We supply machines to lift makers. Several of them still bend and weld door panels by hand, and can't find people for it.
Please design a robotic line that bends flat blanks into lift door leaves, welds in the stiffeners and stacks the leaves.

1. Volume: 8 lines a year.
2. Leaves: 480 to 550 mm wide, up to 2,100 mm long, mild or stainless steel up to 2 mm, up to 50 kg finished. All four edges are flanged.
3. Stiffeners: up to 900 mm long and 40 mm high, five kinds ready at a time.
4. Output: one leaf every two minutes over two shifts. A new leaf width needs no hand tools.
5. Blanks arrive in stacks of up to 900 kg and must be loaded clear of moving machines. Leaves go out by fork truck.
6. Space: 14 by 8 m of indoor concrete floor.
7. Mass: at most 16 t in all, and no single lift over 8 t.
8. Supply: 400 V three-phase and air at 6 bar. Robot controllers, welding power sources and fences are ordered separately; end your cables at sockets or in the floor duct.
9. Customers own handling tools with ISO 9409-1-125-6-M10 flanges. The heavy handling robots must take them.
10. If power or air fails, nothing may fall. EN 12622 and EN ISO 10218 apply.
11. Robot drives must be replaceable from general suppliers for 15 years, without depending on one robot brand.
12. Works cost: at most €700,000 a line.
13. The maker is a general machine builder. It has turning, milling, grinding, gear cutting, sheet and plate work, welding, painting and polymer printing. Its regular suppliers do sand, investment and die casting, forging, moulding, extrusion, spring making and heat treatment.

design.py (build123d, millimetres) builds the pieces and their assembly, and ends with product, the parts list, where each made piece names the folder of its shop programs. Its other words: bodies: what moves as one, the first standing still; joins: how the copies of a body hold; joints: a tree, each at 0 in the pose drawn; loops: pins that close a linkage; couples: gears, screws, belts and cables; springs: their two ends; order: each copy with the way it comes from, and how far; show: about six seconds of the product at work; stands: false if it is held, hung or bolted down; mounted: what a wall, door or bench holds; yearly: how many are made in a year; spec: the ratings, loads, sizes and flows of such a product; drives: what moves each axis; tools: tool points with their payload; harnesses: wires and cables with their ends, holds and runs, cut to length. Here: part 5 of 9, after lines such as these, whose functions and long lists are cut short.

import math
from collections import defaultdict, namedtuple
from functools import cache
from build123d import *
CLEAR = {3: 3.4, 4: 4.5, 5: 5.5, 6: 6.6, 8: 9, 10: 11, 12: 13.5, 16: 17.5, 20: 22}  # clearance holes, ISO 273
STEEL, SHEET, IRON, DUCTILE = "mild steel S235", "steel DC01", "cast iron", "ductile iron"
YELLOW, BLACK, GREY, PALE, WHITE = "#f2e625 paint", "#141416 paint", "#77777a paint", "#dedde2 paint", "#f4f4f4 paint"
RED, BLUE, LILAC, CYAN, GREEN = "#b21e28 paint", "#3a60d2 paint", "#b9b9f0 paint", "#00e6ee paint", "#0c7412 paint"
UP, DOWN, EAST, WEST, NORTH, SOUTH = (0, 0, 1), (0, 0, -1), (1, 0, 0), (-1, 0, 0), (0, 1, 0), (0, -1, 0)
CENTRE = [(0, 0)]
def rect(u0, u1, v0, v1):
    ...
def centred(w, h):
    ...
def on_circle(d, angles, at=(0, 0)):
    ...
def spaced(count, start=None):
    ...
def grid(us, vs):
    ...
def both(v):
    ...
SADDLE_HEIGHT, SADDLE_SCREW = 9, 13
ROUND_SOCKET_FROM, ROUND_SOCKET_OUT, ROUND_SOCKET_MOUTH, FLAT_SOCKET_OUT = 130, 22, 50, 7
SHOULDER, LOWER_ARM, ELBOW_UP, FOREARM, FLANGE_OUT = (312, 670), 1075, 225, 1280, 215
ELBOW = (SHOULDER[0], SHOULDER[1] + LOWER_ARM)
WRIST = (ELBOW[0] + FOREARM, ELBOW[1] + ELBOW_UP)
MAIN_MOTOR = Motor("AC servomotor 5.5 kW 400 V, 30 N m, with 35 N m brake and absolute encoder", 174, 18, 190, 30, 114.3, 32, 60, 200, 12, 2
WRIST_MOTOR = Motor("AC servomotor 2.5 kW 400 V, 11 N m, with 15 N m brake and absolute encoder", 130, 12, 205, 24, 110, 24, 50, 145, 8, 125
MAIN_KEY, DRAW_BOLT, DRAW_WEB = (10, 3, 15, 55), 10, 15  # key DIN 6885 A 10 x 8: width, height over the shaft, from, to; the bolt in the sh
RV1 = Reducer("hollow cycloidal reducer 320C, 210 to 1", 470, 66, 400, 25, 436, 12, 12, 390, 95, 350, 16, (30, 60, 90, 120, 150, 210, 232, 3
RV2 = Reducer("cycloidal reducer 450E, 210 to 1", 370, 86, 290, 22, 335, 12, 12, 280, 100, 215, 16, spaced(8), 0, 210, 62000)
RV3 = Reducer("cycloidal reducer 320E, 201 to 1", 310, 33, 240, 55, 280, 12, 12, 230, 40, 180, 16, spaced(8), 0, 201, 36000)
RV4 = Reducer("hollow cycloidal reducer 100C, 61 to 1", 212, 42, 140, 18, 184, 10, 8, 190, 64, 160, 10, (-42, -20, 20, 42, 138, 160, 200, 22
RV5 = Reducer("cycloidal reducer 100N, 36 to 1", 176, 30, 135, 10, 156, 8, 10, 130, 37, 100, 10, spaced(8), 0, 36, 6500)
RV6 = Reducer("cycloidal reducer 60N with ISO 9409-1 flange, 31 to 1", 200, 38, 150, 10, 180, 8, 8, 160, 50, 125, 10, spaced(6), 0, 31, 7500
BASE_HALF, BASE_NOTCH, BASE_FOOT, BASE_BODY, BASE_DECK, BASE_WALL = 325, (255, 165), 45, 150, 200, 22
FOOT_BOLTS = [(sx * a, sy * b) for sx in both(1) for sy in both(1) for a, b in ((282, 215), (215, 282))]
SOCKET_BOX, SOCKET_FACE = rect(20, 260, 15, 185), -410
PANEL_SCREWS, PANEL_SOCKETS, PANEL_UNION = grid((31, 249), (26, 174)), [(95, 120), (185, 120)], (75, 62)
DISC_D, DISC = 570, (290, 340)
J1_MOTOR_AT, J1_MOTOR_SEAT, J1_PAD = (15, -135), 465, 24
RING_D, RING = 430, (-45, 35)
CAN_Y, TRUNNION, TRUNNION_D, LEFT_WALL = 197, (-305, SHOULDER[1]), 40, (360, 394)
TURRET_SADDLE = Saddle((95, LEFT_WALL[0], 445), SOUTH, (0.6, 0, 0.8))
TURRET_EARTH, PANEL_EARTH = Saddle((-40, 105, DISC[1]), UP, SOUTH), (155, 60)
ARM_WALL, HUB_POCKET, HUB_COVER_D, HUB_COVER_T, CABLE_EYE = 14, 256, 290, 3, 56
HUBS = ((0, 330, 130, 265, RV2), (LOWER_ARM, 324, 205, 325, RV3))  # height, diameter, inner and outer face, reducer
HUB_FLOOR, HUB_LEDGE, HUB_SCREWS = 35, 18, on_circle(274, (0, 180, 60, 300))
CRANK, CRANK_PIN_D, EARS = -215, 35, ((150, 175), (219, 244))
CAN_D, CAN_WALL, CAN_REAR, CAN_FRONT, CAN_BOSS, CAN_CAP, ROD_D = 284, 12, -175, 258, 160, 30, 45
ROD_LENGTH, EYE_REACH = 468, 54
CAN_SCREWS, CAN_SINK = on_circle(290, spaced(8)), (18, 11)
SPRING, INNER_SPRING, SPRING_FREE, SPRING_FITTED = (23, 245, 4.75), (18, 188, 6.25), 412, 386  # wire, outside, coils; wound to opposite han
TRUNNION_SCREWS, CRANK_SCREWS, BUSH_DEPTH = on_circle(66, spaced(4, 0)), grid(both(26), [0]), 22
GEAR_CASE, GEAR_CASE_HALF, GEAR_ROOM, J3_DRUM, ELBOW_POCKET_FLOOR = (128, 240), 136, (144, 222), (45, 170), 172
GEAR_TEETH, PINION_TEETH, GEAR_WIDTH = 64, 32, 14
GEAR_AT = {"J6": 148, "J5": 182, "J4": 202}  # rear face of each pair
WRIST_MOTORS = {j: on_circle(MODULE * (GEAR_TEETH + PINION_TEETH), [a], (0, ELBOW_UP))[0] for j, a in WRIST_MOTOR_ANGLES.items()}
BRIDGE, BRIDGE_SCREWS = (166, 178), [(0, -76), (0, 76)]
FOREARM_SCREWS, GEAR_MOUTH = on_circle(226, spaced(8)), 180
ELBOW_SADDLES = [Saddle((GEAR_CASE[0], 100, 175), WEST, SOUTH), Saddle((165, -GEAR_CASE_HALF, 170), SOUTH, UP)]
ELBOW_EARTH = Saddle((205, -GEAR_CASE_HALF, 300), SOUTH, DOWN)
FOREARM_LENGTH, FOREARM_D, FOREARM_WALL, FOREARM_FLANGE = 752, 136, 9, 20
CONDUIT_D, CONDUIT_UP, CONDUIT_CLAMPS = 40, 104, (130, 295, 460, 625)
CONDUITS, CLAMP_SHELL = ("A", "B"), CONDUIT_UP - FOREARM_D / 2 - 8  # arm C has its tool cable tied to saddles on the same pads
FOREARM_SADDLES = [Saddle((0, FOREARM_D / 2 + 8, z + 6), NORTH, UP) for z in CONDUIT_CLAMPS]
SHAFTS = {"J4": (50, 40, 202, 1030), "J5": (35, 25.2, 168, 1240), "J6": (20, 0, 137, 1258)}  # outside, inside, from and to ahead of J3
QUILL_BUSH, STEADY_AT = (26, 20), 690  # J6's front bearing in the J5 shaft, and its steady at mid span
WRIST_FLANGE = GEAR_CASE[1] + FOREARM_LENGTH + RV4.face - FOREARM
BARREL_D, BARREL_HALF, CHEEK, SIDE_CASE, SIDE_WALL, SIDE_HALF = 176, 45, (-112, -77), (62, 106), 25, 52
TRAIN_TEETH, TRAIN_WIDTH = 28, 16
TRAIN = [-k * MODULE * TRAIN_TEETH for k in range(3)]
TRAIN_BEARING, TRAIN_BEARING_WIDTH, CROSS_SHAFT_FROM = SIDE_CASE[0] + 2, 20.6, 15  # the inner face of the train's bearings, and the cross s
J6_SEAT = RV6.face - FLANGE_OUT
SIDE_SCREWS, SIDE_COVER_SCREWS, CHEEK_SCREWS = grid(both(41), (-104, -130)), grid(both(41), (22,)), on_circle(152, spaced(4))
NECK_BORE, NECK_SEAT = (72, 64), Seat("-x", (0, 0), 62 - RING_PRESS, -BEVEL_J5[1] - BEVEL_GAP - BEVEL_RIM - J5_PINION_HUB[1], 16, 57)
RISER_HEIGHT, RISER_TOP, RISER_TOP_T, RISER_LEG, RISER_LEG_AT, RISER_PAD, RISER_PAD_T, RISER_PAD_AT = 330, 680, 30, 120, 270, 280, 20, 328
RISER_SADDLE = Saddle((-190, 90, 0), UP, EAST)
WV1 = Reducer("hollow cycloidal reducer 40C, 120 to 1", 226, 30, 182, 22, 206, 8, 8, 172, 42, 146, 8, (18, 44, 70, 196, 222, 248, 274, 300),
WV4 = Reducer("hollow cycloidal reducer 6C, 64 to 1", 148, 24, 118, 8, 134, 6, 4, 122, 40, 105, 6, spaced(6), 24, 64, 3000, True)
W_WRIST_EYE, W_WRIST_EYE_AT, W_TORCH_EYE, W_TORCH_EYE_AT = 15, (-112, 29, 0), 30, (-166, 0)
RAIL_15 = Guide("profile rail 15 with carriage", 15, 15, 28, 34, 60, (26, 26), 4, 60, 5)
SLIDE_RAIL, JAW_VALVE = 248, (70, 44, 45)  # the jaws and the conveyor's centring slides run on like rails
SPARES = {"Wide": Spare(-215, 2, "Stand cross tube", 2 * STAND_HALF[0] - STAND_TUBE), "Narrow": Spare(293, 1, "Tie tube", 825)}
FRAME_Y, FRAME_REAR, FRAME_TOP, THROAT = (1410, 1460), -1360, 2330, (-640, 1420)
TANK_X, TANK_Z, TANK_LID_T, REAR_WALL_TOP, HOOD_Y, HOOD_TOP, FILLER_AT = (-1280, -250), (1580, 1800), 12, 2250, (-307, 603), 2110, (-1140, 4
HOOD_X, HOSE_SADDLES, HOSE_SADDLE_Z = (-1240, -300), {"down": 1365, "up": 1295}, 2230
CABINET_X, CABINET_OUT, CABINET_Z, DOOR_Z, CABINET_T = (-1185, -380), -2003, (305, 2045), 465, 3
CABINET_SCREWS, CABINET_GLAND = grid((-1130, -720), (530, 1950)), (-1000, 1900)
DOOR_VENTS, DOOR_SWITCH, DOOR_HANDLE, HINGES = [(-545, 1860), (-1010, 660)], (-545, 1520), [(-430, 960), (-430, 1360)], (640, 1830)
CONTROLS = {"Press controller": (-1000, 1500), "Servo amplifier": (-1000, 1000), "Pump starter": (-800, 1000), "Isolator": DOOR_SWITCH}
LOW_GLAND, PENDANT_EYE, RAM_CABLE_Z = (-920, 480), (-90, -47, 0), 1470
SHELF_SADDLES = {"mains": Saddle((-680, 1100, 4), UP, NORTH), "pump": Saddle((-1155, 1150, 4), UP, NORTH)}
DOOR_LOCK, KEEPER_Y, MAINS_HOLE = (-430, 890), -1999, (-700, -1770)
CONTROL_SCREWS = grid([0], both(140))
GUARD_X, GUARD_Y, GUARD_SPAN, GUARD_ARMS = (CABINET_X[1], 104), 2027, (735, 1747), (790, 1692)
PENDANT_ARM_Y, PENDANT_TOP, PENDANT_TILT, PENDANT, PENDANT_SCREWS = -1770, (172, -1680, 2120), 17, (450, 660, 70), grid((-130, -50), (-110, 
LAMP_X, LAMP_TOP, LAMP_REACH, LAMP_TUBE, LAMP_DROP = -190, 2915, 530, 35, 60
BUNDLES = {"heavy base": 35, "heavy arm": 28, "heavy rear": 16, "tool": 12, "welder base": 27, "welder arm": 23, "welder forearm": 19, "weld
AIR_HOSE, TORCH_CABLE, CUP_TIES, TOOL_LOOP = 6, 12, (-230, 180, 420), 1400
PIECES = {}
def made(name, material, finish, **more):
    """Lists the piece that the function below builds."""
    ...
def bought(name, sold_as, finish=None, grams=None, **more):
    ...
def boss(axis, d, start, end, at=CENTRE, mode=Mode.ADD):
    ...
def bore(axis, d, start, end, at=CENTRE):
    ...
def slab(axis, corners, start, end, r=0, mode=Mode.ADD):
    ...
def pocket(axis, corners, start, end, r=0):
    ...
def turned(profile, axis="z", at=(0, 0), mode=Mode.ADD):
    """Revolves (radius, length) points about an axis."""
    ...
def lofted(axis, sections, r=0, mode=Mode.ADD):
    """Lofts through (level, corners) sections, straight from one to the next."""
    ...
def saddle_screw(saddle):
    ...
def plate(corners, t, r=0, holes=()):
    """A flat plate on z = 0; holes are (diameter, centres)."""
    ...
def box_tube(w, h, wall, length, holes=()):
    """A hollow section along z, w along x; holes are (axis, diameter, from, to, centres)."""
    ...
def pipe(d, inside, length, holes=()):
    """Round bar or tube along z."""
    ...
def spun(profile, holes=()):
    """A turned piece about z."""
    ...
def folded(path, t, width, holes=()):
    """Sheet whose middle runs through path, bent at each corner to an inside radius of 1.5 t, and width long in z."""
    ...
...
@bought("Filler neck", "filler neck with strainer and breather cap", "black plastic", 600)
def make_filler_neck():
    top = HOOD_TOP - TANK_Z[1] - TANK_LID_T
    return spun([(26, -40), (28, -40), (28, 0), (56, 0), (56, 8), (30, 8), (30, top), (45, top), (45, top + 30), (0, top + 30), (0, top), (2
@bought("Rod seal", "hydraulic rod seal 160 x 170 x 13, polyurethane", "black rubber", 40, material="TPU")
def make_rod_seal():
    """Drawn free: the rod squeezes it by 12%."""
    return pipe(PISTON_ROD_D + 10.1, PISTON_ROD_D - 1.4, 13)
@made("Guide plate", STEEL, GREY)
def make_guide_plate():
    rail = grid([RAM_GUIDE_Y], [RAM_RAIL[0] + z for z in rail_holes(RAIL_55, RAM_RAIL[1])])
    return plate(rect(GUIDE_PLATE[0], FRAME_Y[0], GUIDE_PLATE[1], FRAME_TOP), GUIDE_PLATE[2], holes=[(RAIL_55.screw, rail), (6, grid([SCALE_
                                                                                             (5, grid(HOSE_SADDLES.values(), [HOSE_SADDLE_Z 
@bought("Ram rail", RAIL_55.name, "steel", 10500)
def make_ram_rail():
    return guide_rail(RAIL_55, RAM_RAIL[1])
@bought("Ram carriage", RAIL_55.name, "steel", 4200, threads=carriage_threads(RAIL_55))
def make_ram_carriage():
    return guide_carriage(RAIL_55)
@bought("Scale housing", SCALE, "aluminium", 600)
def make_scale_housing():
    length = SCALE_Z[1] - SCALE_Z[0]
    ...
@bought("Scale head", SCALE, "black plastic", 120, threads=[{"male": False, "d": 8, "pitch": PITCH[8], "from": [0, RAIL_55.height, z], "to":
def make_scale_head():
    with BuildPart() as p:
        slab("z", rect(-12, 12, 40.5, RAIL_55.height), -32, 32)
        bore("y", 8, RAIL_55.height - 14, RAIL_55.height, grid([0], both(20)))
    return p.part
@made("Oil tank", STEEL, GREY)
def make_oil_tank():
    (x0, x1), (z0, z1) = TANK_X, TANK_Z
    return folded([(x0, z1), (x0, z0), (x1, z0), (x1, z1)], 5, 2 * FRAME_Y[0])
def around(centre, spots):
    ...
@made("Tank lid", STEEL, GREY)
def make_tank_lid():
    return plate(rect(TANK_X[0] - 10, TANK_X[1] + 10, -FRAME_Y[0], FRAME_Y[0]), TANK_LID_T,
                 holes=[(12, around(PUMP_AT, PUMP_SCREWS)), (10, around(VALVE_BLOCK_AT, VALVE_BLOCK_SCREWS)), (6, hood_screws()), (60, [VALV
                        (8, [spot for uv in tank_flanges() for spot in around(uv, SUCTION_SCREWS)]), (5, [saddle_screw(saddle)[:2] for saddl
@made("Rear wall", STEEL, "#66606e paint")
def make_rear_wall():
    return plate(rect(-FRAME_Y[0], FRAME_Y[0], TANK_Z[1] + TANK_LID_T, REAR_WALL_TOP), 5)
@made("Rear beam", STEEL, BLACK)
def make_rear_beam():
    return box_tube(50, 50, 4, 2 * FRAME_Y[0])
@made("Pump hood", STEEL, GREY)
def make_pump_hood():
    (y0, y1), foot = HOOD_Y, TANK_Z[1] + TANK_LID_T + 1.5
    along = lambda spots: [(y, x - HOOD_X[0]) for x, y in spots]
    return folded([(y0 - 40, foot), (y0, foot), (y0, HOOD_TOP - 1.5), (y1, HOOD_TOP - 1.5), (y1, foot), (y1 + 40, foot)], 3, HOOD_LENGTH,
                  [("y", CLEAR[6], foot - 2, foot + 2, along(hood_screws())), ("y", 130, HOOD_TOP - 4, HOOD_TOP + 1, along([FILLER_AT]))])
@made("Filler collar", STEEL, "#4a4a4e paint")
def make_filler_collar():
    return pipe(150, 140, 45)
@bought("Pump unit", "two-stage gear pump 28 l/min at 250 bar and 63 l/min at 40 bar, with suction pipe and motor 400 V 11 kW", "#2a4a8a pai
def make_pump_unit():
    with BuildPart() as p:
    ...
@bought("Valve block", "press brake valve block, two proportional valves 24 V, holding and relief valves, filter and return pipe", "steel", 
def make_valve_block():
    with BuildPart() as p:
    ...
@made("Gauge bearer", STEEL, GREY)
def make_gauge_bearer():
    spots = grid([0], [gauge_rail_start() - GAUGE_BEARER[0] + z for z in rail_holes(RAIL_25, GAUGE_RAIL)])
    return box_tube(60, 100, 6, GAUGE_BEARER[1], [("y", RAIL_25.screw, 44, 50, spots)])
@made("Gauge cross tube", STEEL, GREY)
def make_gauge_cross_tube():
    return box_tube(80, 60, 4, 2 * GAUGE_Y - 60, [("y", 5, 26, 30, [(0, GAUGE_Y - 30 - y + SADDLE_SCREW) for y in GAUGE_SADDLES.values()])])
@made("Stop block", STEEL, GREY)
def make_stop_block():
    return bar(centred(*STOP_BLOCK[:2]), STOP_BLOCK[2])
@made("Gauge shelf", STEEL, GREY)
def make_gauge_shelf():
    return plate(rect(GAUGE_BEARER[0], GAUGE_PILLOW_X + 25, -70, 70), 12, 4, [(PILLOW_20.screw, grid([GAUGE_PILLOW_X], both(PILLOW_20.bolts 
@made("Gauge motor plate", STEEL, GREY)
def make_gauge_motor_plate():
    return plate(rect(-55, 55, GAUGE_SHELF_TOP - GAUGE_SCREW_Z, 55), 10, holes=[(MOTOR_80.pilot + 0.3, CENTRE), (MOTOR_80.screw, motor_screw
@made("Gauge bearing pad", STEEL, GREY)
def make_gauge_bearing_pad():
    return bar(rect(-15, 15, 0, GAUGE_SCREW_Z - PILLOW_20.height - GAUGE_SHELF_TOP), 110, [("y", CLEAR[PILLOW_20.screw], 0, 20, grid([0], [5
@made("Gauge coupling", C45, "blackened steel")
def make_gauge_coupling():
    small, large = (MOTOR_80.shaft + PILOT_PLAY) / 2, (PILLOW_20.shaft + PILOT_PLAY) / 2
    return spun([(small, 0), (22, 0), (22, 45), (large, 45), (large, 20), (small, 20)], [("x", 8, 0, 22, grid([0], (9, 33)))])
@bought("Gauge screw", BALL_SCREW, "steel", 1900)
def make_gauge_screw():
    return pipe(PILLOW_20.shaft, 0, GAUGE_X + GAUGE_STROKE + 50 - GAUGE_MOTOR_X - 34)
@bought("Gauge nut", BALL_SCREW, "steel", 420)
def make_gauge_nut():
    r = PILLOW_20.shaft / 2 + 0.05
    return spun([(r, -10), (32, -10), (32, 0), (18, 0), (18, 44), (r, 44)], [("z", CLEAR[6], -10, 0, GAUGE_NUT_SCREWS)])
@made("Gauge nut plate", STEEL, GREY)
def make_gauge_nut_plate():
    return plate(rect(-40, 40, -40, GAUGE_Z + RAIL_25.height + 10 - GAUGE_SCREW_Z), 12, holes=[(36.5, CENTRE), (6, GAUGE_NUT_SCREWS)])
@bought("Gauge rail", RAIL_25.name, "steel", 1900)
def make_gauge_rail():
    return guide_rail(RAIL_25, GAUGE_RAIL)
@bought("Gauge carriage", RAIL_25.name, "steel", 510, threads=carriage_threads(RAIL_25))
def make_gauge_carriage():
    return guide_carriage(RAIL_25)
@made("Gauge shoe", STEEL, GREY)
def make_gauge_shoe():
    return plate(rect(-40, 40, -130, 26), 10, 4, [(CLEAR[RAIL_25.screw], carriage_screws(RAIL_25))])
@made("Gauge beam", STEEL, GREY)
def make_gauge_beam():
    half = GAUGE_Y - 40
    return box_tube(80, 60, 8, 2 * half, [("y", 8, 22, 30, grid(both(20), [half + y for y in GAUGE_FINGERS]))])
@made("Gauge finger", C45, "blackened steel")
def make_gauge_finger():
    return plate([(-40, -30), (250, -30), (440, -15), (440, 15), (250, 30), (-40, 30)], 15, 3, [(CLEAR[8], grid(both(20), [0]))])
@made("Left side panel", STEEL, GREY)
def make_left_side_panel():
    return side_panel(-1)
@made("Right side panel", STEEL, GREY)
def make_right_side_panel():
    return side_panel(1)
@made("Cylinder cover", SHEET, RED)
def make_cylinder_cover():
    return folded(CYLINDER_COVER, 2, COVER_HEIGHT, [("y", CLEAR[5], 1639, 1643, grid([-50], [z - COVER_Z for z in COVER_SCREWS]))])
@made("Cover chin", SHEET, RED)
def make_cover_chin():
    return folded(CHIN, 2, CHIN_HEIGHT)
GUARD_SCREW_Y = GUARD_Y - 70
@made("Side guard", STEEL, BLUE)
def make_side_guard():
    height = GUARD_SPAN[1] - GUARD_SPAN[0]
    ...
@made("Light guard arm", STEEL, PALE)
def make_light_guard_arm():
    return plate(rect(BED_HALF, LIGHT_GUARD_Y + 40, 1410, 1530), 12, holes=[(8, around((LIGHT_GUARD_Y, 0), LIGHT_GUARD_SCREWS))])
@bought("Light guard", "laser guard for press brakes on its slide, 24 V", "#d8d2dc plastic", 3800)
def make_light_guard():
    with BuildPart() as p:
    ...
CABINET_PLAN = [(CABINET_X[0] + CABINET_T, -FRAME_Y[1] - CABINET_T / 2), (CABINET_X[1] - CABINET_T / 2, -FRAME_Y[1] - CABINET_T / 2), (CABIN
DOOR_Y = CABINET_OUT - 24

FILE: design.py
@made("Cabinet body", STEEL, "#6e6a74 paint")
def make_cabinet_body():
    up, back = CABINET_Z[0] + CABINET_T, (-FRAME_Y[1] - CABINET_T - 1, -FRAME_Y[1] + 1)
    lifted = lambda spots: [(u, z - up) for u, z in spots]
    return folded(CABINET_PLAN, CABINET_T, CABINET_Z[1] - up - CABINET_T,
                  [("y", CLEAR[12], *back, lifted(CABINET_SCREWS)), ("y", 90, *back, lifted([CABINET_GLAND, LOW_GLAND])),
                   ("x", CLEAR[5], CABINET_X[1] - CABINET_T - 1, CABINET_X[1] + 1, lifted(grid([-GUARD_SCREW_Y], GUARD_ARMS)))])


@made("Cabinet side", STEEL, "#6e6a74 paint")
def make_cabinet_side():
    return plate(rect(CABINET_OUT, -FRAME_Y[1], CABINET_Z[0] + CABINET_T, CABINET_Z[1] - CABINET_T), CABINET_T)


@made("Cabinet end", STEEL, GREY)
def make_cabinet_end():
    """Floor and roof."""
    return plate(rect(*CABINET_X, CABINET_OUT, -FRAME_Y[1]), CABINET_T, 2, [(W_TORCH_EYE, [MAINS_HOLE])])


@made("Cabinet plinth", STEEL, GREY)
def make_cabinet_plinth():
    return plate(rect(*CABINET_X, CABINET_Z[0], DOOR_Z - 5), CABINET_T)


@made("Cabinet shelf", STEEL, "zinc steel")
def make_cabinet_shelf():
    """The upright plate that carries the controls."""
    return plate(rect(CABINET_X[0] + CABINET_T, CABINET_X[1] - CABINET_T, 600, 1780), 6,
                 holes=[(6, [s for uv in CONTROLS.values() for s in around(uv, CONTROL_SCREWS)]), (5, [saddle_screw(saddle)[:2] for saddle in SHELF_SADDLES.values()])])


def control_box(w, depth):
    with BuildPart() as p:
        slab("z", centred(w, 300), 0, 3, 4)
        slab("z", centred(w, 250), 3, depth, 4)
        bore("z", CLEAR[6], 0, 3, CONTROL_SCREWS)
    return p.part


@bought("Press controller", "safety controller with valve amplifiers and 24 V 10 A supply", "grey plastic", 3200)
def make_press_controller():
    return control_box(260, 130)


@bought("Isolator", "switch-fuse 3-pole 400 V 40 A with door shaft and outgoing fuses", "grey plastic", 1300)
def make_isolator():
    with BuildPart() as p:
        add(control_box(120, 130))
        slab("z", centred(8, 8), 130, -DOOR_Y - FRAME_Y[1] - 44 - 14.5)
    return p.part


@bought("Hose elbow", "hydraulic elbow union M16, 400 bar", "zinc", 140, threads=stud(16, 0, -12))
def make_hose_elbow():
    with BuildPart() as p:
        boss("z", 16, -12, 0)
        slab("z", centred(24, 24), 0, 36, 3)
        boss("y", 20, 12, 30, [(0, 24)])
    return p.part


@bought("Servo amplifier", "servo amplifier 400 V 1 kW with safe torque off", "black plastic", 1900)
def make_servo_amplifier():
    return control_box(80, 190)


@bought("Pump starter", "soft starter with contactor and overload relay, 400 V 11 kW", "grey plastic", 2400)
def make_pump_starter():
    return control_box(110, 160)


VENT = 120


@made("Cabinet door", SHEET, RED)
def make_cabinet_door():
    x0, x1 = CABINET_X[0] + 1, CABINET_X[1] - 1
    lifted = lambda spots: [(x, z - DOOR_Z) for x, z in spots]
    with BuildPart() as p:
        add(folded([(x0, CABINET_OUT), (x0, DOOR_Y + 1), (x1, DOOR_Y + 1), (x1, CABINET_OUT)], 2, CABINET_Z[1] - DOOR_Z,
                   [("y", 22.5, DOOR_Y - 1, DOOR_Y + 3, lifted([DOOR_SWITCH, DOOR_LOCK])), ("y", CLEAR[8], DOOR_Y - 1, DOOR_Y + 3, lifted(DOOR_HANDLE))]))
        for x, z in lifted(DOOR_VENTS):
            pocket("y", around((x, z), centred(VENT, VENT)), DOOR_Y - 1, DOOR_Y + 3, 3)
    return p.part


@bought("Door vent", "snap-in filter grille 120 x 120, IP54", "black plastic", 160)
def make_door_vent():
    with BuildPart() as p:
        slab("z", centred(VENT + 16, VENT + 16), 0, 6, 4)
        slab("z", centred(VENT - 0.4, VENT - 0.4), -18, 0, 4)
        for side in both(1):
            slab("y", [(side * (VENT / 2 - 1), -2.1), (side * (VENT / 2 + 0.5), -2.1), (side * (VENT / 2 - 1), -10)], -15, 15)
        for k in range(7):
            pocket("z", rect(-52, 52, 15 * k - 49, 15 * k - 41), -18, 6)
    return p.part


@bought("Main switch", "door handle of the switch-fuse, with its shaft coupling", "grey plastic", 380, threads=stud(22, 0, -14))
def make_main_switch():
    with BuildPart() as p:
        slab("z", centred(75, 75), 0, 10, 8)
        boss("z", 56, 10, 26)
        slab("z", rect(-10, 10, -55, 30), 26, 48, 6)
        boss("z", 22, -14, 0)
    return p.part


LOCK, LOCK_REACH = "quarter-turn cabinet lock with double-bit key", KEEPER_Y + 4.1 - DOOR_Y - 2


@bought("Lock body", LOCK, "nickel", 70, threads=stud(22, 0, -10))
def make_lock_body():
    return spun([(0, -10), (11, -10), (11, 0), (14, 0), (14, LOCK_REACH - 0.1), (4.05, LOCK_REACH - 0.1), (4.05, 0), (0, 0)])


@bought("Lock cam", LOCK, "zinc steel", 35)
def make_lock_cam():
    with BuildPart() as p:
        slab("z", rect(-10, 42, -10, 10), LOCK_REACH, LOCK_REACH + 4, 5)
        boss("z", 8, 0.1, LOCK_REACH)
    return p.part


@made("Lock keeper", STEEL, GREY)
def make_lock_keeper():
    return plate(rect(-20, 0, -15, 15), 4)


@bought("Earth stud", "earthing weld stud M6 with collar, toothed washer and nut", "zinc steel", 16)
def make_earth_stud():
    return spun([(0, 0), (12, 0), (12, 3), (3, 3), (3, 16), (0, 16)])


@bought("Cabinet edge ring", "edge grommet 90 x 84, NBR", "black rubber", material="rubber NBR")
def make_cabinet_edge_ring():
    return grommet(90, 84, 6)


@bought("Switch nut", "lock nut M22 x 1.5", "nickel", 9, threads=[{"male": False, "d": 22, "pitch": 1.5, "from": [0, 0, 0], "to": [0, 0, 5]}])
def make_switch_nut():
    return plate(on_circle(32, spaced(6)), 5, holes=[(22, CENTRE)])


HANDLE_HALF = (DOOR_HANDLE[1][1] - DOOR_HANDLE[0][1]) / 2


@bought("Door handle", "bow handle 400, aluminium", "aluminium", 350, threads=tapped(8, grid([0], both(HANDLE_HALF)), 0, 20))
def make_door_handle():
    h = HANDLE_HALF
    with BuildPart() as p:
        slab("x", [(-h - 20, 0), (20 - h, 0), (70 - h, 45, 90), (h - 70, 45, 90), (h - 20, 0), (h + 20, 0), (h + 20, 16), (h - 55, 65, 110), (55 - h, 65, 110), (-h - 20, 16)], -12, 12)
        bore("z", 8, 0, 20, grid([0], both(h)))
    return p.part


HINGE = "weld-on lift-off hinge 80 x 16"


@bought("Hinge pin half", HINGE, "steel", 75)
def make_hinge_pin_half():
    with BuildPart() as p:
        turned([(0, -40), (8, -40), (8, 0), (4.5, 0), (4.5, 28), (0, 28)])
        slab("z", rect(0, 8, 0, 22), -40, 0)
    return p.part


@bought("Hinge socket half", HINGE, "steel", 55)
def make_hinge_socket_half():
    with BuildPart() as p:
        boss("z", 16, 0, 40)
        slab("z", rect(0, 8, -18, 0), 0, 40)
        bore("z", 9.1, 0, 30)
    return p.part


@made("Pendant arm", STEEL, GREY)
def make_pendant_arm():
    tilt = math.radians(PENDANT_TILT)
    end = PENDANT_TOP[0] + (PENDANT_TOP[2] - CABINET_Z[1] - 30) * math.tan(tilt) - 8 / math.cos(tilt)
    with BuildPart() as p:
        add(mitred(120, 60, 4, round(end - CABINET_X[0], 1), end=(0, -PENDANT_TILT)))
        bore("y", 25, -30, -26, [(0, MAINS_HOLE[0] - CABINET_X[0])])
    return p.part


def pendant_frame():
    """On the pendant's back, at the middle of its upper edge; z comes out of its face."""
    return at(PENDANT_TOP, EAST) * Rot(-PENDANT_TILT, 0, 0)


@made("Pendant plate", STEEL, GREY)
def make_pendant_plate():
    return plate(rect(-160, -20, -200, -10), 8, 4, [(CLEAR[8], PENDANT_SCREWS), (25, [PENDANT_EYE[:2]])])


CNC = "press brake CNC pendant with 10 inch screen and stop button, 24 V"


@bought("Pendant housing", CNC, "white plastic", 7000, threads=tapped(8, PENDANT_SCREWS, 0, 16))
def make_pendant_housing():
    w, h, t = PENDANT
    with BuildPart() as p:
        slab("z", rect(-w / 2, w / 2, -h, 0), 0, t, 35)
        pocket("z", rect(45 - w / 2, w / 2 - 45, 30 - h, 85 - h), 0, t, 12)  # grip
        pocket("z", rect(45 - w / 2, w / 2 - 45, 130 - h, -45), t - 8, t, 8)
        bore("z", 8, 0, 16, PENDANT_SCREWS)
    return p.part


PENDANT_SCREEN = rect(-120, 120, -260, -85)


@bought("Pendant keypad", CNC, "#28282c plastic", 900)
def make_pendant_keypad():
    w, h, t = PENDANT
    with BuildPart() as p:
        slab("z", rect(45 - w / 2, w / 2 - 45, 130 - h, -45), t - 8, t - 3, 8)
        pocket("z", PENDANT_SCREEN, t - 8, t - 3)
        for x, y in grid((-50, 0, 50, 100), (-340, -385, -430, -475)):
            slab("z", around((x, y), centred(36, 30)), t - 3, t, 3)
    return p.part


@bought("Pendant screen", CNC, "#1414f0 plastic", 500)
def make_pendant_screen():
    with BuildPart() as p:
        slab("z", PENDANT_SCREEN, PENDANT[2] - 8, PENDANT[2] - 4)
    return p.part


@bought("Stop button", CNC, "#d01414 plastic", 60)
def make_stop_button():
    with BuildPart() as p:
        turned([(0, PENDANT[2] - 3), (12, PENDANT[2] - 3), (12, PENDANT[2] + 12), (20, PENDANT[2] + 12), (20, PENDANT[2] + 24, 5), (0, PENDANT[2] + 24)], at=(-125, -460))
    return p.part


# lamp
@made("Lamp bearer", STEEL, WHITE)
def make_lamp_bearer():
    return box_tube(LAMP_TUBE, LAMP_TUBE, 2, LAMP_X + LAMP_TUBE / 2 - HOOD_X[0])


@made("Lamp post", STEEL, WHITE)
def make_lamp_post():
    return box_tube(LAMP_TUBE, LAMP_TUBE, 2, LAMP_TOP - HOOD_TOP - 2 * LAMP_TUBE)


@made("Lamp arm", STEEL, WHITE)
def make_lamp_arm():
    length = LAMP_REACH - LAMP_X + LAMP_TUBE / 2
    return box_tube(LAMP_TUBE, LAMP_TUBE, 2, length + 30, [("y", CLEAR[8], -LAMP_TUBE / 2, 0, [(0, length)]), ("y", 15, 0, LAMP_TUBE / 2, [(0, length)])])


LAMP_POSTS = (HOOD_Y[0] + 25, HOOD_Y[1] - 25)


@made("Tie tube", STEEL, WHITE)
def make_tie_tube():
    """Ties the lamp's frame; the narrow spare gripper has two for its sides."""
    return box_tube(30, 30, 2, SPARES["Narrow"].length)


@made("Lamp gusset", STEEL, PALE)
def make_lamp_gusset():
    return plate([(0, 0), (0, -170), (20, -170), (170, -20), (170, 0)], 4)


@made("Lamp spacer", STEEL, "zinc steel")
def make_lamp_spacer():
    return pipe(14, 10, LAMP_DROP)


LAMP_HALF = (LAMP_POSTS[1] - LAMP_POSTS[0]) / 2


@bought("Work lamp", "LED luminaire 24 V 40 W, 1150 long", "white plastic", 3500, threads=tapped(8, grid([0], both(LAMP_HALF)), 0, -18))
def make_work_lamp():
    with BuildPart() as p:
        lofted("z", [(-75, centred(215, 1180)), (0, centred(130, 1080))])
        bore("z", 8, -18, 0, grid([0], both(LAMP_HALF)))
    return p.part


# ---------------------------------------------------------------- what holds the wiring
@bought("Tie saddle", "cable tie saddle for an M5 screw, nylon", "black plastic", 2)
def make_tie_saddle():
    with BuildPart() as p:
        slab("z", rect(-SADDLE_SCREW - 6, 7, -7, 7), 0, 4, 2)
        slab("z", centred(14, 14), 4, SADDLE_HEIGHT, 2)
        pocket("y", rect(-4, 4, 3.5, 6.5), -7, 7)
        bore("z", CLEAR[5], 0, 4, [(-SADDLE_SCREW, 0)])
    return p.part


def grommet(hole, bundle, depth=10):
    """Its flange stands on z = 0."""
    r, inside = hole / 2, bundle / 2
    return spun([(inside, -depth), (r - 1, -depth), (r, 1 - depth), (r, 0), (r + min(3, 0.1 * hole), 0), (r + min(3, 0.1 * hole), 3), (inside, 3)])


@bought("J1 grommet", "slit cable grommet 100 x 35, NBR", "black rubber", material="rubber NBR")
def make_j1_grommet():
    return grommet(RV1.bore, BUNDLES["heavy base"], 20)


@bought("Hub grommet", "slit cable grommet 56 x 28, NBR", "black rubber", material="rubber NBR")
def make_hub_grommet():
    return grommet(CABLE_EYE, BUNDLES["heavy arm"], 6)


@bought("Conduit grommet", "slit cable grommet 36 x 11, NBR", "black rubber", material="rubber NBR")
def make_conduit_grommet():
    return grommet(CONDUIT_D - 4, BUNDLES["tool"])


@bought("W1 grommet", "slit cable grommet 44 x 27, NBR", "black rubber", material="rubber NBR")
def make_w1_grommet():
    return grommet(WV1.bore, BUNDLES["welder base"])


@bought("W4 grommet", "slit cable grommet 26 x 19, NBR", "black rubber", material="rubber NBR")
def make_w4_grommet():
    return grommet(WV4.bore + 2, BUNDLES["welder forearm"])


@bought("Small grommet", "slit cable grommet 15 x 10, NBR", "black rubber", material="rubber NBR")
def make_small_grommet():
    return grommet(W_WRIST_EYE, BUNDLES["welder hand"], 6)


@bought("Sheet grommet", "slit cable grommet 30 x 24, NBR", "black rubber", material="rubber NBR")
def make_sheet_grommet():
    return grommet(W_TORCH_EYE, 2 * TORCH_CABLE, 3)


@bought("Earth post", "earthing post M6 with collar, toothed washer and nut", "zinc steel", 10, threads=stud(6, 0, -8))
def make_earth_post():
    return spun([(0, -8), (3, -8), (3, 0), (8, 0), (8, 3), (3, 3), (3, 16), (0, 16)])


@bought("Air union", "push-in bulkhead union M12 for 6 mm hose", "nickel", 22, threads=stud(12, 0, -14))
def make_air_union():
    return spun([(2, -14), (6, -14), (6, 3), (9, 3), (9, 9), (6, 9), (6, 20), (2, 20)])


# ---------------------------------------------------------------- placing, joining and order of assembly
PLACES, BODIES, TRAVELLED = defaultdict(list), defaultdict(list, {"floor": []}), []
JOINS, JOINTS, COUPLES, LOOPS, SPRINGS, DRIVES, TOOLS, HARNESSES, ORDER, MOUNTED = ([] for _ in range(10))
HERE = Location()
SCREW_LENGTHS = (6, 8, 10, 12, 16, 20, 25, 30, 35, 40, 45, 50, 55, 60, 65, 70, 75, 80, 90, 100, 110, 120, 130, 140)


def at(point, z=UP, x=None):
    """A place: the piece's origin at point, its z and x along the given ways."""
    return Plane(point, x or (NORTH if abs(z[0]) > 0.9 else EAST), z).location


def point(axis, level, uv):
    return {"x": (level, *uv), "y": (uv[0], level, uv[1]), "z": (*uv, level)}[axis]


def points(axis, level, uvs):
    return [point(axis, level, uv) for uv in uvs]


def against(way):
    return tuple(-v for v in way)

class Station:
    """One machine of the line, laid out in its own frame."""

    def __init__(self, name, frame):
        self.name, self.frame, self.body, self.steps, self.sockets = name, frame, None, ORDER, {}

    def spot(self, p, place=HERE):
        return [round(v, 4) for v in (self.frame * place * Pos(*p)).position]

    def way(self, v, place=HERE):
        return [round(c, 6) for c in (self.frame * place * Pos(*v)).position - (self.frame * place).position]

    def called(self, word):
        return f"{self.name} {word}" if word else "floor"

    def copy(self, piece, place, body=False):
        PLACES[piece].append(self.frame * place)
        name = f"{piece}-{len(PLACES[piece])}"
        BODIES[self.called(self.body if body is False else body)].append(name)
        return name

    def step(self, names, way, travel):
        """way: where it comes from, or a list of moves from its place outward."""
        self.steps.append({"put": list(names), **({"path": [self.way(move) for move in way]} if isinstance(way, list) else {"from": self.way(way), "travel": travel})})
        return names

    def put(self, piece, place=HERE, way=UP, travel=300, body=False, **joins):
        return self.each(piece, [place], way, travel, body, **joins)[0]

    def each(self, piece, places, way=UP, travel=300, body=False, **joins):
        """Copies that go in at one step; each word of joins names the copies that all of them are joined to."""
        names = self.step([self.copy(piece, place, body) for place in places], way, travel)
        for kind, others in joins.items():
            for name in names:
                self.join(kind, name, *([others] if isinstance(others, str) else others))
        return names

    def unit(self, parts, place, way=UP, travel=300):
        """The parts of one bought unit, as (piece, body)."""
        return self.step([self.copy(piece, place, body) for piece, body in parts], way, travel)

    def join(self, kind, name, *others):
        JOINS.extend([name, other, kind] for other in others)

    def screws(self, d, length, spots, way, body=False, place=HERE, deep=0, then=None):
        """Socket cap screws, class 12.9 and set with thread lock, with their heads toward way, deep down in a pocket; then."""
        PIECES[f"Screw M{d}x{length}"] = {"bought": f"ISO4762 M{d}x{length}"}
        turned_way = tuple((place * Pos(*way)).position - place.position)
        travel = length + 5 + deep
        if then:
            return [self.put(f"Screw M{d}x{length}", place * at(p, way), [tuple(travel * Vector(turned_way)), then(place * Pos(*p))], 0, body) for p in spots]
        return self.each(f"Screw M{d}x{length}", [place * at(p, way) for p in spots], turned_way, travel, body)

    def set_screw(self, d, length, hub, shaft, z, body):
        """It comes along the hub's x, and bears on the shaft."""
        PIECES[f"Set screw M{d}x{length}"] = {"bought": f"ISO4026 M{d}x{length}"}
        self.put(f"Set screw M{d}x{length}", hub * at((shaft / 2 + length, 0, z), EAST), tuple(Plane(hub).x_dir), 40, body)

    def nuts(self, d, spots, way, body=False, place=HERE, travel=40):
        PIECES[f"Nut M{d}"] = {"bought": f"ISO4032 M{d}"}
        turned_way = tuple((place * Pos(*way)).position - place.position)
        return self.each(f"Nut M{d}", [place * at(p, way) for p in spots], turned_way, travel, body)

    def aside(self):
        """What follows is built on the bench, until fit()."""
        TRAVELLED.append(self.steps)
        self.steps = []

    def fit(self, word, way=UP, travel=300):
        built, self.steps = self.steps, TRAVELLED.pop()
        self.steps.append({"group": self.called(word), "steps": built})
        self.step(["@" + self.called(word)], way, travel)

    def joint(self, word, on, moves, spot, axis, span=None, kind="hinge", **more):
        JOINTS.append({"name": self.called(word), "type": kind, "on": self.called(on), "moves": self.called(moves), "at": self.spot(spot), "axis": self.way(axis),
                       **({"range": list(span)} if span else {}), **more})

    def couple(self, follows, drive, between, **more):
        COUPLES.append({"follows": self.called(follows), "drive": self.called(drive), "between": list(between), **more})

    def drive(self, word, by, rated, peak, speed, brake=True, **more):
        DRIVES.append({"joint": self.called(word), "by": list(by[:2]), "rated": rated, "peak": peak, "speed": speed, "brake": brake, **more})

    def bearing(self, name, place, shaft, housing, inner_body, outer_body, way, travel):
        inner, outer = self.unit([(f"{name} inner ring", inner_body), (f"{name} outer ring", outer_body)], place, way, travel)
        if shaft:
            self.join("press", inner, shaft)
        if housing:
            self.join("press", outer, housing)
        return inner, outer

    def motor(self, word, kind, m, spot, shaft, socket, body, pinion=None, pinion_at=HERE, engage=None, travel=200):
        """A servomotor on its own hinge, with the gear that is keyed or shrunk on its shaft; gives stator, rotor and gear."""
        place, rotor_body = at(spot, shaft, socket), f"{word} rotor"
        if pinion:
            self.aside()
        cap = [(f"{kind} encoder", body)] if m.square >= ROUND_SOCKET_FROM else []
        stator, rotor, *_ = self.unit([(f"{kind} stator", body), (f"{kind} rotor", rotor_body), *cap], place, against(shaft), travel)
        if pinion:
            pinion = self.put(pinion, place * pinion_at, shaft, m.reach + 10, rotor_body, **({} if m is MAIN_MOTOR else {"press": rotor}))
            if m is MAIN_MOTOR:
                self.screws(DRAW_BOLT, 35, [(0, 0, m.reach + DRAW_WEB)], UP, rotor_body, place, 150)
            self.fit(f"{word} motor", against(shaft), travel)
        self.screws(m.screw, screw_for(m.flange, engage or 1.6 * m.screw), points("z", -m.flange, motor_screws(m)), DOWN, body, place, m.length)
        self.joint(rotor_body, body, rotor_body, spot, shaft)
        self.socket(word, stator, m, place)
        return stator, rotor, pinion

    def socket(self, word, stator, m, place):
        mouth, out = motor_socket(m)
        self.sockets[word] = {"on": stator, "by": "M23 8" if m.square >= ROUND_SOCKET_FROM else "Micro-Fit 2x4", "at": self.spot(mouth, place), "out": self.way(out, place),
                              "row": self.way(NORTH if out == UP else UP, place), "keyed": f"by its length, and a sleeve marked {word}"}

    def reducer(self, kind, r, place, on, moves, way, wall=0, engage=None, travel=200, more=(), then=None):
        """A reducer with its case screwed to the link that carries it."""
        parts = self.unit([(f"{kind} case", on), (f"{kind} output", moves), *more], place, way, travel)
        if r.tapped:
            self.screws(r.screw, screw_for(wall, 1.8 * r.screw), points("z", -wall, case_screws(r)), DOWN, on, place, then=then)
        else:
            self.screws(r.screw, screw_for(case_seat(r), engage or 1.5 * r.screw), points("z", case_seat(r), case_screws(r)), UP, on, place, r.screw)
        return parts

    def pillows(self, kind, b, places, shaft, inner_body, outer_body, ways):
        """Pillow blocks pushed onto the ends of a shaft."""
        for place, way in zip(places, ways):
            _, insert = self.unit([(f"{kind} housing", outer_body), (f"{kind} insert", inner_body)], place, way, 130)
            self.join("press", insert, shaft[ways.index(way)])

    def pillow_screws(self, b, places, body, engage, then=None):
        spots = [tuple((place * Pos(x, b.foot - b.height, 0)).position) for place in places for x in both(b.bolts / 2)]
        self.screws(b.screw, screw_for(b.foot, engage), spots, tuple((places[0] * Pos(*NORTH)).position - places[0].position), body, then=then)

    def saddle(self, saddle, body=None, place=HERE):
        """Gives the copy and its place."""
        seat = place * at(saddle.at, saddle.up, saddle.along)
        name = self.put("Tie saddle", seat, tuple(Plane(seat).z_dir), 20, body)
        self.screws(5, 12, [(-SADDLE_SCREW, 0, 4)], UP, body, seat)
        return name, seat

    def earth_post(self, post, body, place=HERE):
        """Gives the copy and its place."""
        seat = place * at(*post)
        return self.put("Earth post", seat, tuple(Plane(seat).z_dir), 15, body), seat

    def grommet(self, piece, place, host, body):
        """place: on the rim of the hole. Gives the copy and its place."""
        return self.put(piece, place, tuple(Plane(place).z_dir), 25, body, press=host), place

    def belt(self, piece, place, body):
        name = self.copy(piece, place, body)
        self.steps.append({"put": [name], "in_place": "threaded"})
        return name

    def on_output(self, r, place, wall, body, deep=0, then=None):
        self.screws(r.out_screw, screw_for(wall, 1.6 * r.out_screw), points("z", r.face + wall, output_screws(r)), UP, body, place, deep, then)


def screw_for(grip, engage):
    """The longest stock screw that goes no deeper than engage."""
    return max(length for length in SCREW_LENGTHS if length <= grip + engage)


def rail_with_carriage(s, rail, carriage, body, screw, opened):
    """A short rail goes in with its carriage on it, which is pushed aside for the screws under it; opened: the way to push it."""
    name = s.step([s.copy("Slide rail", rail), s.copy("Guide carriage", carriage, body)], DOWN, 60)[1]
    middle, holes = (rail.inverse() * carriage).position.Z, rail_holes(RAIL_15, SLIDE_RAIL)
    covered = [z for z in holes if abs(z - middle) < RAIL_15.length / 2 + 5]
    for spots in ([z for z in holes if z not in covered], covered):
        s.screws(4, screw, points("y", RAIL_15.rail - RAIL_15.sunk, grid([0], spots)), NORTH, place=rail, deep=10)
    s.steps[-1]["aside"] = {name: s.way((0, 0, opened * 1.5 * RAIL_15.length), rail)}


def balancer(s, arm):
    """The spring can between the turret's cheeks, and its rod on the lower arm's crank pin."""
    pivot = Pos(TRUNNION[0], CAN_Y, TRUNNION[1])
    along = lambda x: pivot * at((x, 0, 0), EAST)
    pin_x = SHOULDER[0] + CRANK
    rod_end = pin_x - TRUNNION[0] - EYE_REACH
    rod_start = rod_end - ROD_LENGTH
    spring_start = CAN_FRONT - SPRING_FITTED
    s.aside()
    rod = s.put("Balancer rod", along(rod_start), body="balancer rod")
    s.put("Balancer piston", along(rod_start - 28), WEST, 60, "balancer rod")
    s.screws(20, 70, [(rod_start - 28, 0, 0)], WEST, "balancer rod", pivot)
    springs = [s.put(piece, along(spring_start), EAST, 520, "balancer can") for piece in ("Inner balancer spring", "Balancer spring")]
    can = s.put("Balancer can", pivot, WEST, 480, "balancer can")
    cap = s.put("Balancer cap", along(CAN_FRONT), EAST, 150, "balancer can")
    s.screws(10, 35, points("x", CAN_FRONT + CAN_CAP - CAN_SINK[1], CAN_SCREWS), EAST, "balancer can", pivot, CAN_SINK[1])
    s.put("Rod bush", along(CAN_FRONT), EAST, 150, "balancer can", press=cap)
    s.put("Balancer eye", pivot * at((rod_end + EYE_REACH, 0, 0), EAST, DOWN), EAST, 50, "balancer rod")
    for way in (SOUTH, NORTH):
        s.put("Trunnion bush", pivot * at((0, CAN_BOSS * way[1], 0), against(way)), way, 40, "balancer can", press=can)
    s.fit("balancer", WEST, 700)
    for y, way in ((0, SOUTH), (LEFT_WALL[1], NORTH)):
        flange = at((TRUNNION[0], y, TRUNNION[1]), way, EAST)
        s.put("Trunnion pin", flange, way, 80, "turret")
        s.screws(8, 25, points("z", 14, TRUNNION_SCREWS), UP, "turret", flange)
    head = at((pin_x, EARS[1][1], SHOULDER[1]), NORTH, EAST)
    s.put("Crank pin", head, NORTH, 105, "lower arm")
    s.screws(6, 16, points("z", 8, CRANK_SCREWS), UP, "lower arm", head)
    s.joint("balancer swing", "turret", "balancer can", (TRUNNION[0], CAN_Y, TRUNNION[1]), NORTH, (-25, 25))
    s.joint("balancer stroke", "balancer can", "balancer rod", (pin_x, CAN_Y, SHOULDER[1]), EAST, (0, 205), "slide")
    LOOPS.append({"between": [s.called("balancer rod"), s.called("lower arm")], "at": s.spot((pin_x, CAN_Y, SHOULDER[1])), "axis": s.way(NORTH)})
    SPRINGS.extend({"copy": spring, "from": [s.called("balancer can"), s.spot((CAN_FRONT, 0, 0), pivot)], "to": [s.called("balancer rod"), s.spot((spring_start, 0, 0), pivot)]}
                   for spring in springs)


def wrist_drive(s, arm):
    """Three motors, spur gears and concentric shafts through the forearm, bevel gears and reducers in the wrist."""
    ahead = lambda x, turn=0: at((ELBOW[0] + x, 0, WRIST[1]), EAST) * Rot(0, 0, turn)
    centre, shaft, wheel = Pos(WRIST[0], 0, WRIST[1]), {}, {}
    outward = lambda place: (0, 2 * place.position.Y, 2 * (place.position.Z - WRIST[1]))
    toward = lambda way: centre * at((0, 0, 0), way)
    side, pins = lambda y, z=0: centre * at((0, y, z), NORTH, WEST), {}

    def collared_shaft(piece, z, way, body, **joins):
        pins[body] = s.put(piece, side(TRAIN_BEARING, z), way, 60, body, **joins)

    def shaft_with_gear(j):
        s.aside()
        shaft[j] = s.put(f"{j} shaft", ahead(SHAFTS[j][2]), body=f"{j} shaft")
        wheel[j] = s.put(f"{j} gear", ahead(GEAR_AT[j]), WEST, 60, f"{j} shaft", press=shaft[j])

    def fit_shaft(j, bearing_at):
        s.fit(f"{j} drive shaft", EAST, 1200)
        s.joint(f"{j} shaft", "elbow", f"{j} shaft", (ELBOW[0] + bearing_at, 0, WRIST[1]), EAST)

    # The rear bearings are pressed on their shafts at the bench; case and bridge are warmed to take their outer rings.
    shaft_with_gear("J6")
    s.put("Shaft steady", ahead(STEADY_AT), EAST, 600, "J6 shaft", press=shaft["J6"])
    _, outer = s.bearing("Bearing 6804", ahead(GEAR_ROOM[0] - 7), shaft["J6"], None, "J6 shaft", "elbow", WEST, 40)
    fit_shaft("J6", GEAR_ROOM[0] - 3.5)
    s.join("press", outer, arm["elbow"])
    shaft_with_gear("J5")
    s.put("Quill bush", ahead(SHAFTS["J5"][3] - QUILL_BUSH[1]), EAST, 40, "J5 shaft", press=shaft["J5"])
    _, outer = s.bearing("Bearing 6807", ahead(BRIDGE[1] - 7), shaft["J5"], None, "J5 shaft", "elbow", WEST, 40)
    s.put("Bearing bridge", ahead(BRIDGE[0]), WEST, 40, "elbow", press=outer)
    fit_shaft("J5", BRIDGE[1] - 3.5)
    s.screws(8, 25, points("z", BRIDGE[1] - BRIDGE[0], BRIDGE_SCREWS), UP, "elbow", ahead(BRIDGE[0]), 30)
    shaft_with_gear("J4")
    fit_shaft("J4", GEAR_CASE[1] - 2.5)
    s.aside()
    forearm = arm["forearm"] = s.put("Forearm", ahead(GEAR_CASE[1]), body="elbow")
    inner, _ = s.bearing("Bearing 6810", ahead(GEAR_CASE[1] - 6), None, forearm, "J4 shaft", "elbow", WEST, 40)
    s.fit("forearm", EAST, 1100)
    s.join("press", inner, shaft["J4"])
    s.screws(12, 35, points("z", FOREARM_FLANGE, FOREARM_SCREWS), UP, "elbow", ahead(GEAR_CASE[1]), 60, outward)
    j4 = ahead(GEAR_CASE[1] + FOREARM_LENGTH)
    _, out4, in4 = s.reducer("J4 reducer", RV4, j4, "elbow", "wrist", EAST, FOREARM_FLANGE, travel=320, more=[("J4 input gear", "J4 shaft")], then=outward)
    s.join("press", in4, shaft["J4"])
    pads, root = [ahead(GEAR_CASE[1] + z) for z in CONDUIT_CLAMPS], ahead(GEAR_CASE[1])
    if s.name in CONDUITS:
        beds = s.each("Conduit clamp", [pad * Pos(0, CONDUIT_UP, 0) for pad in pads], UP, 60, "elbow")
        arm["conduit"] = s.put("Forearm conduit", pads[0] * Pos(0, CONDUIT_UP, -25), UP, 60, "elbow", clamp=beds)
        s.each("Conduit clamp", [pad * Pos(0, CONDUIT_UP, 0) * Rot(0, 0, 180) for pad in pads], UP, 60, "elbow", clamp=arm["conduit"])
        s.screws(6, 60, points("y", CONDUIT_UP + CLAMP_SHELL - 6, grid(both(26), CONDUIT_CLAMPS)), NORTH, "elbow", root, 6)
    else:
        saddles = [s.saddle(saddle, "elbow", root) for saddle in FOREARM_SADDLES]
        arm["forearm holds"] = {f"forearm {k + 1}": saddle for k, saddle in enumerate(saddles)}

    inner, outer = s.bearing("Bearing 6007", centre * at((NECK_SEAT.floor, 0, 0), WEST), shaft["J5"], None, "J5 shaft", "wrist", EAST, 100)
    pinion5 = s.put("J5 bevel pinion", toward(WEST), EAST, 100, "J5 shaft", press=shaft["J5"])
    pinion6 = s.put("J6 bevel pinion", toward(WEST), EAST, 60, "J6 shaft", press=shaft["J6"])
    housing = arm["wrist"] = s.put("Wrist housing", centre, EAST, 300, "wrist", press=outer)
    s.on_output(RV4, j4, 20, "wrist")
    s.put("Wrist seal", centre * at((0, SIDE_CASE[0] - 9, 0), NORTH), NORTH, 30, "wrist", press=housing)
    wheel6 = s.put("J6 bevel wheel", toward(NORTH), [(12, 0, 0), (0, -150, 0)], 0, "J6 cross shaft")
    collared_shaft("Cross shaft", TRAIN[0], NORTH, "J6 cross shaft", press=wheel6)
    wheel5 = s.put("J5 bevel wheel", toward(SOUTH), SOUTH, 80, "J5 input")
    j5 = centre * at((0, -BARREL_HALF, 0), SOUTH)
    _, out5, in5 = s.reducer("J5 reducer", RV5, j5, "wrist", "hand", SOUTH, more=[("J5 input gear", "J5 input")])
    s.join("press", wheel5, in5)

    s.aside()
    hand = s.put("Hand housing", centre, body="hand")
    mitre_at = centre * Pos(0, 0, TRAIN[2])
    mitre1 = s.put("Mitre gear", mitre_at * at((0, 0, 0), NORTH), DOWN, 100, "J6 lower shaft")
    collared_shaft("Cross shaft", TRAIN[2], NORTH, "J6 lower shaft", press=mitre1)
    mitre2 = s.put("Mitre gear", mitre_at * at((0, 0, 0), DOWN), DOWN, 80, "J6 input")
    j6 = centre * at((0, 0, J6_SEAT), DOWN)
    _, flange, in6 = s.unit([("J6 reducer case", "hand"), ("Tool flange", "flange"), ("J6 input gear", "J6 input")], j6, DOWN, 100)
    s.screws(RV6.screw, screw_for(case_seat(RV6), 13), points("z", case_seat(RV6), case_screws(RV6)), UP, "hand", j6)
    s.join("press", mitre2, in6)
    s.fit("hand", [(0, -6, 0), (0, 0, -260)])
    s.on_output(RV5, j5, 18, "hand")
    s.put("Wrist cover", centre * at((0, CHEEK[0], 0), SOUTH), SOUTH, 40, "hand")
    s.screws(5, 12, points("y", CHEEK[0] - 5, CHEEK_SCREWS), SOUTH, "hand", centre)
    s.aside()
    case, train, gears = s.put("Side gear case", side(SIDE_CASE[0]), body="hand"), dict(zip(("J6 cross shaft", "J6 idler", "J6 lower shaft"), TRAIN)), []
    rings = {body: s.bearing("Bearing 3204", side(TRAIN_BEARING, z), None, case, body, "hand", SOUTH, 40)[0] for body, z in train.items()}
    collared_shaft("Idler shaft", TRAIN[1], SOUTH, "J6 idler")
    s.fit("side gear case", NORTH, 80)
    for k, (body, z) in enumerate(train.items()):
        s.join("press", pins[body], rings[body])
        gears.append(s.put("Train gear", side(TRAIN_TOP - TRAIN_WIDTH, z) * Rot(0, 0, k % 2 * 180 / TRAIN_TEETH), NORTH, 40, body, press=pins[body]))
        s.joint(body, "hand", body, (WRIST[0], SIDE_CASE[0] + 10, WRIST[1] + z), NORTH)
    s.put("Side gear cover", side(SIDE_CASE[1]), NORTH, 40, "hand")
    s.screws(6, 60, points("z", 5, SIDE_SCREWS), UP, "hand", side(SIDE_CASE[1]))
    s.screws(6, 16, points("z", 5, SIDE_COVER_SCREWS), UP, "hand", side(SIDE_CASE[1]))

    for j, (y, z) in WRIST_MOTORS.items():
        mesh = Pos(0, 0, GEAR_AT[j] - GEAR_CASE[0]) * Rot(0, 0, 180 / PINION_TEETH)
        arm[j] = s.motor(j, "Wrist motor", WRIST_MOTOR, (ELBOW[0] + GEAR_CASE[0], y, ELBOW[1] + z), EAST, {"J4": SOUTH, "J5": DOWN, "J6": NORTH}[j], "elbow", f"{j} pinion", mesh, 14, 130)
        s.couple(f"{j} rotor", f"{j} shaft", (arm[j][2], wheel[j]), ratio=-GEAR_TEETH / PINION_TEETH)
    s.joint("J4", "elbow", "wrist", (WRIST[0] + WRIST_FLANGE - 30, 0, WRIST[1]), EAST, (-360, 360))
    s.joint("J5", "wrist", "hand", (WRIST[0], -60, WRIST[1]), NORTH, (-215, 35))
    s.joint("J6", "hand", "flange", (WRIST[0], 0, WRIST[1] + J6_SEAT - 20), DOWN, (-360, 360))
    s.joint("J5 input", "wrist", "J5 input", (WRIST[0], -55, WRIST[1]), NORTH)
    s.joint("J6 input", "hand", "J6 input", (WRIST[0], 0, WRIST[1] + J6_SEAT - 10), DOWN)
    s.couple("J4 shaft", "J4", (in4, out4), ratio=RV4.ratio, unit=True)
    s.couple("J5 input", "J5", (in5, out5), ratio=RV5.ratio, unit=True)
    s.couple("J5 shaft", "J5 input", (pinion5, wheel5), ratio=-1.8, unit=True)
    s.couple("J6 input", "J6", (in6, flange), ratio=RV6.ratio, unit=True)
    s.couple("J6 lower shaft", "J6 input", (mitre1, mitre2), ratio=-1, unit=True)
    s.couple("J6 idler", "J6 lower shaft", (gears[1], gears[2]), ratio=-1)
    s.couple("J6 cross shaft", "J6 idler", (gears[0], gears[1]), ratio=-1)
    s.couple("J6 shaft", "J6 cross shaft", (pinion6, wheel6), ratio=1.6, unit=True)
    arm["flange"] = flange


def heavy_arm(name, x, y, heading, tool):
    s, arm = Station(name, Pos(x, y, RISER_HEIGHT) * Rot(0, 0, heading)), {}
    s.aside()
    riser(s)
    arm["floor tie"] = s.saddle(RISER_SADDLE)
    arm["base"] = s.put("Heavy base")
    s.screws(20, 70, points("z", BASE_FOOT, FOOT_BOLTS), UP)
    j1 = Pos(0, 0, BASE_DECK)
    _, out1 = s.reducer("J1 reducer", RV1, j1, None, "turret", UP, engage=22)
    arm["turret"] = s.put("Turret", body="turret")
    arm["turret tie"] = s.saddle(TURRET_SADDLE, "turret")
    arm["earths"] = {"turret": s.earth_post(TURRET_EARTH, "turret")}
    s.on_output(RV1, j1, DISC[1] - DISC[0] - 5, "turret")
    j2 = at((SHOULDER[0], RING[1], SHOULDER[1]), NORTH)
    _, out2 = s.reducer("J2 reducer", RV2, j2, "turret", "lower arm", NORTH, travel=150)
    arm["lower arm"] = s.put("Lower arm", Pos(SHOULDER[0], 0, SHOULDER[1]), NORTH, 25, "lower arm")
    s.on_output(RV2, j2, HUB_FLOOR - 5, "lower arm", 110)
    s.aside()
    arm["elbow"] = s.put("Elbow case", Pos(ELBOW[0], 0, ELBOW[1]), body="elbow")
    arm["elbow ties"] = [s.saddle(saddle, "elbow", Pos(ELBOW[0], 0, ELBOW[1])) for saddle in ELBOW_SADDLES]
    arm["earths"]["elbow"] = s.earth_post(ELBOW_EARTH, "elbow", Pos(ELBOW[0], 0, ELBOW[1]))
    j3 = at((ELBOW[0], J3_DRUM[1], ELBOW[1]), NORTH)
    _, out3 = s.reducer("J3 reducer", RV3, j3, "elbow", "lower arm", NORTH)
    s.fit("elbow case", SOUTH, 200)
    s.on_output(RV3, j3, HUB_FLOOR - 5, "lower arm", 110)
    arm["J1"] = s.motor("J1", "Main motor", MAIN_MOTOR, (*J1_MOTOR_AT, J1_MOTOR_SEAT), DOWN, WEST, "turret", "J1 input gear", travel=500)
    arm["J2"] = s.motor("J2", "Main motor", MAIN_MOTOR, (SHOULDER[0], RING[0] + 18, SHOULDER[1]), NORTH, DOWN, "turret", "J2 input gear")
    arm["J3"] = s.motor("J3", "Main motor", MAIN_MOTOR, (ELBOW[0], J3_DRUM[0], ELBOW[1]), NORTH, EAST, "elbow", "J3 input gear")
    s.joint("J1", None, "turret", (0, 0, BASE_DECK + 40), UP, (-180, 180))
    s.joint("J2", "turret", "lower arm", (SHOULDER[0], 80, SHOULDER[1]), NORTH, (-60, 76))
    s.joint("J3", "lower arm", "elbow", (ELBOW[0], 190, ELBOW[1]), SOUTH, (-72, 154))
    for j, out, r, sign in (("J1", out1, RV1, 1), ("J2", out2, RV2, 1), ("J3", out3, RV3, -1)):
        s.couple(f"{j} rotor", j, (arm[j][2], out), ratio=sign * r.ratio, unit=True)
    balancer(s, arm)
    wrist_drive(s, arm)
    arm["J1 eye"] = s.grommet("J1 grommet", Pos(0, 0, DISC[1]), arm["turret"], "turret")
    arm["eyes"] = []
    for z, _, _, outer, _ in HUBS:
        cover = at((SHOULDER[0], outer - HUB_LEDGE, SHOULDER[1] + z), NORTH)
        lid = s.put("Hub cover", cover, NORTH, 40, "lower arm")
        s.screws(6, 12, points("z", HUB_COVER_T, HUB_SCREWS[:2]), UP, "lower arm", cover)
        arm["eyes"].append(s.grommet("Hub grommet", cover * Pos(0, 0, HUB_COVER_T), lid, "lower arm"))
    arm["last eye"] = arm["eyes"][-1][0]
    if name in CONDUITS:
        arm["last eye"], mouth = s.grommet("Conduit grommet", at((ELBOW[0] + GEAR_CASE[1] + CONDUIT_CLAMPS[-1] + 25, 0, WRIST[1] + CONDUIT_UP), EAST), arm["conduit"], "elbow")
        arm["forearm holds"] = {"conduit": (arm["last eye"], mouth)}
    panel = at((SOCKET_FACE - 3, 0, 0), EAST)
    s.aside()
    arm["panel"] = s.put("Heavy socket panel", panel)
    lug = at((SOCKET_FACE, *PANEL_EARTH), EAST, SOUTH)
    arm["earths"]["base"] = s.put("Earth stud", lug, EAST, 30, weld=arm["panel"]), lug
    arm["union"] = s.put("Air union", at((SOCKET_FACE, *PANEL_UNION), WEST), WEST, 30)
    s.nuts(12, [(SOCKET_FACE, *PANEL_UNION)], EAST)
    arm["sockets"] = s.each("Base socket", [at((SOCKET_FACE, *uv), WEST) for uv in PANEL_SOCKETS], WEST, 30)
    s.each("Socket nut", [at((SOCKET_FACE, *uv), EAST) for uv in PANEL_SOCKETS], EAST, 30)
    s.fit("socket panel", WEST, 60)
    s.screws(6, 12, points("x", SOCKET_FACE - 3, PANEL_SCREWS), WEST)
    # Rated: the motor's torque times the gearing, less its losses. Peak: what the reducer bears. The balancer takes up to 4,200 N m off J2.
    carried = {"J5": {"with": s.called("J4")}, "J6": {"with": s.called("J5")}}
    for j, rated, peak, speed in (("J1", 5350, 7800, 110), ("J2", 5350, 11000, 110), ("J3", 5100, 7800, 110), ("J4", 1050, 2400, 150), ("J5", 1050, 2400, 150), ("J6", 750, 1500, 220)):
        s.drive(j, arm[j], rated, peak, speed, **carried.get(j, {}))
    TOOLS.append({"on": arm["flange"], "at": s.spot((WRIST[0], 0, WRIST[1] - FLANGE_OUT)), "payload_kg": 165})
    tool(s, arm)
    heavy_harness(s, arm)
    s.fit("robot", UP, 3000)


def riser(s):
    floor, corners = -RISER_HEIGHT + RISER_PAD_T, [Rot(0, 0, a) for a in (0, 90, 180, 270)]
    pads = s.each("Riser pad", [c * Pos(RISER_PAD_AT, RISER_PAD_AT, -RISER_HEIGHT) for c in corners])
    legs = s.each("Riser leg", [c * Pos(RISER_LEG_AT, RISER_LEG_AT, floor) for c in corners])
    face = RISER_LEG_AT + RISER_LEG / 2
    gussets = s.each("Riser gusset", [c * place for c in corners for place in (at((face, RISER_LEG_AT + 6, floor), SOUTH), at((RISER_LEG_AT - 6, face, floor), EAST))])
    beams = s.each("Riser beam", [c * at((RISER_LEG_AT, RISER_LEG / 2 - RISER_LEG_AT, -RISER_TOP_T - 60), NORTH) for c in corners])
    s.put("Riser top", Pos(0, 0, -RISER_TOP_T), weld=legs)
    for k in range(4):
        s.join("weld", legs[k], pads[k], *gussets[2 * k:2 * k + 2], beams[k], beams[(k + 1) % 4])
        s.join("weld", pads[k], *gussets[2 * k:2 * k + 2])
    MOUNTED.extend(pads)
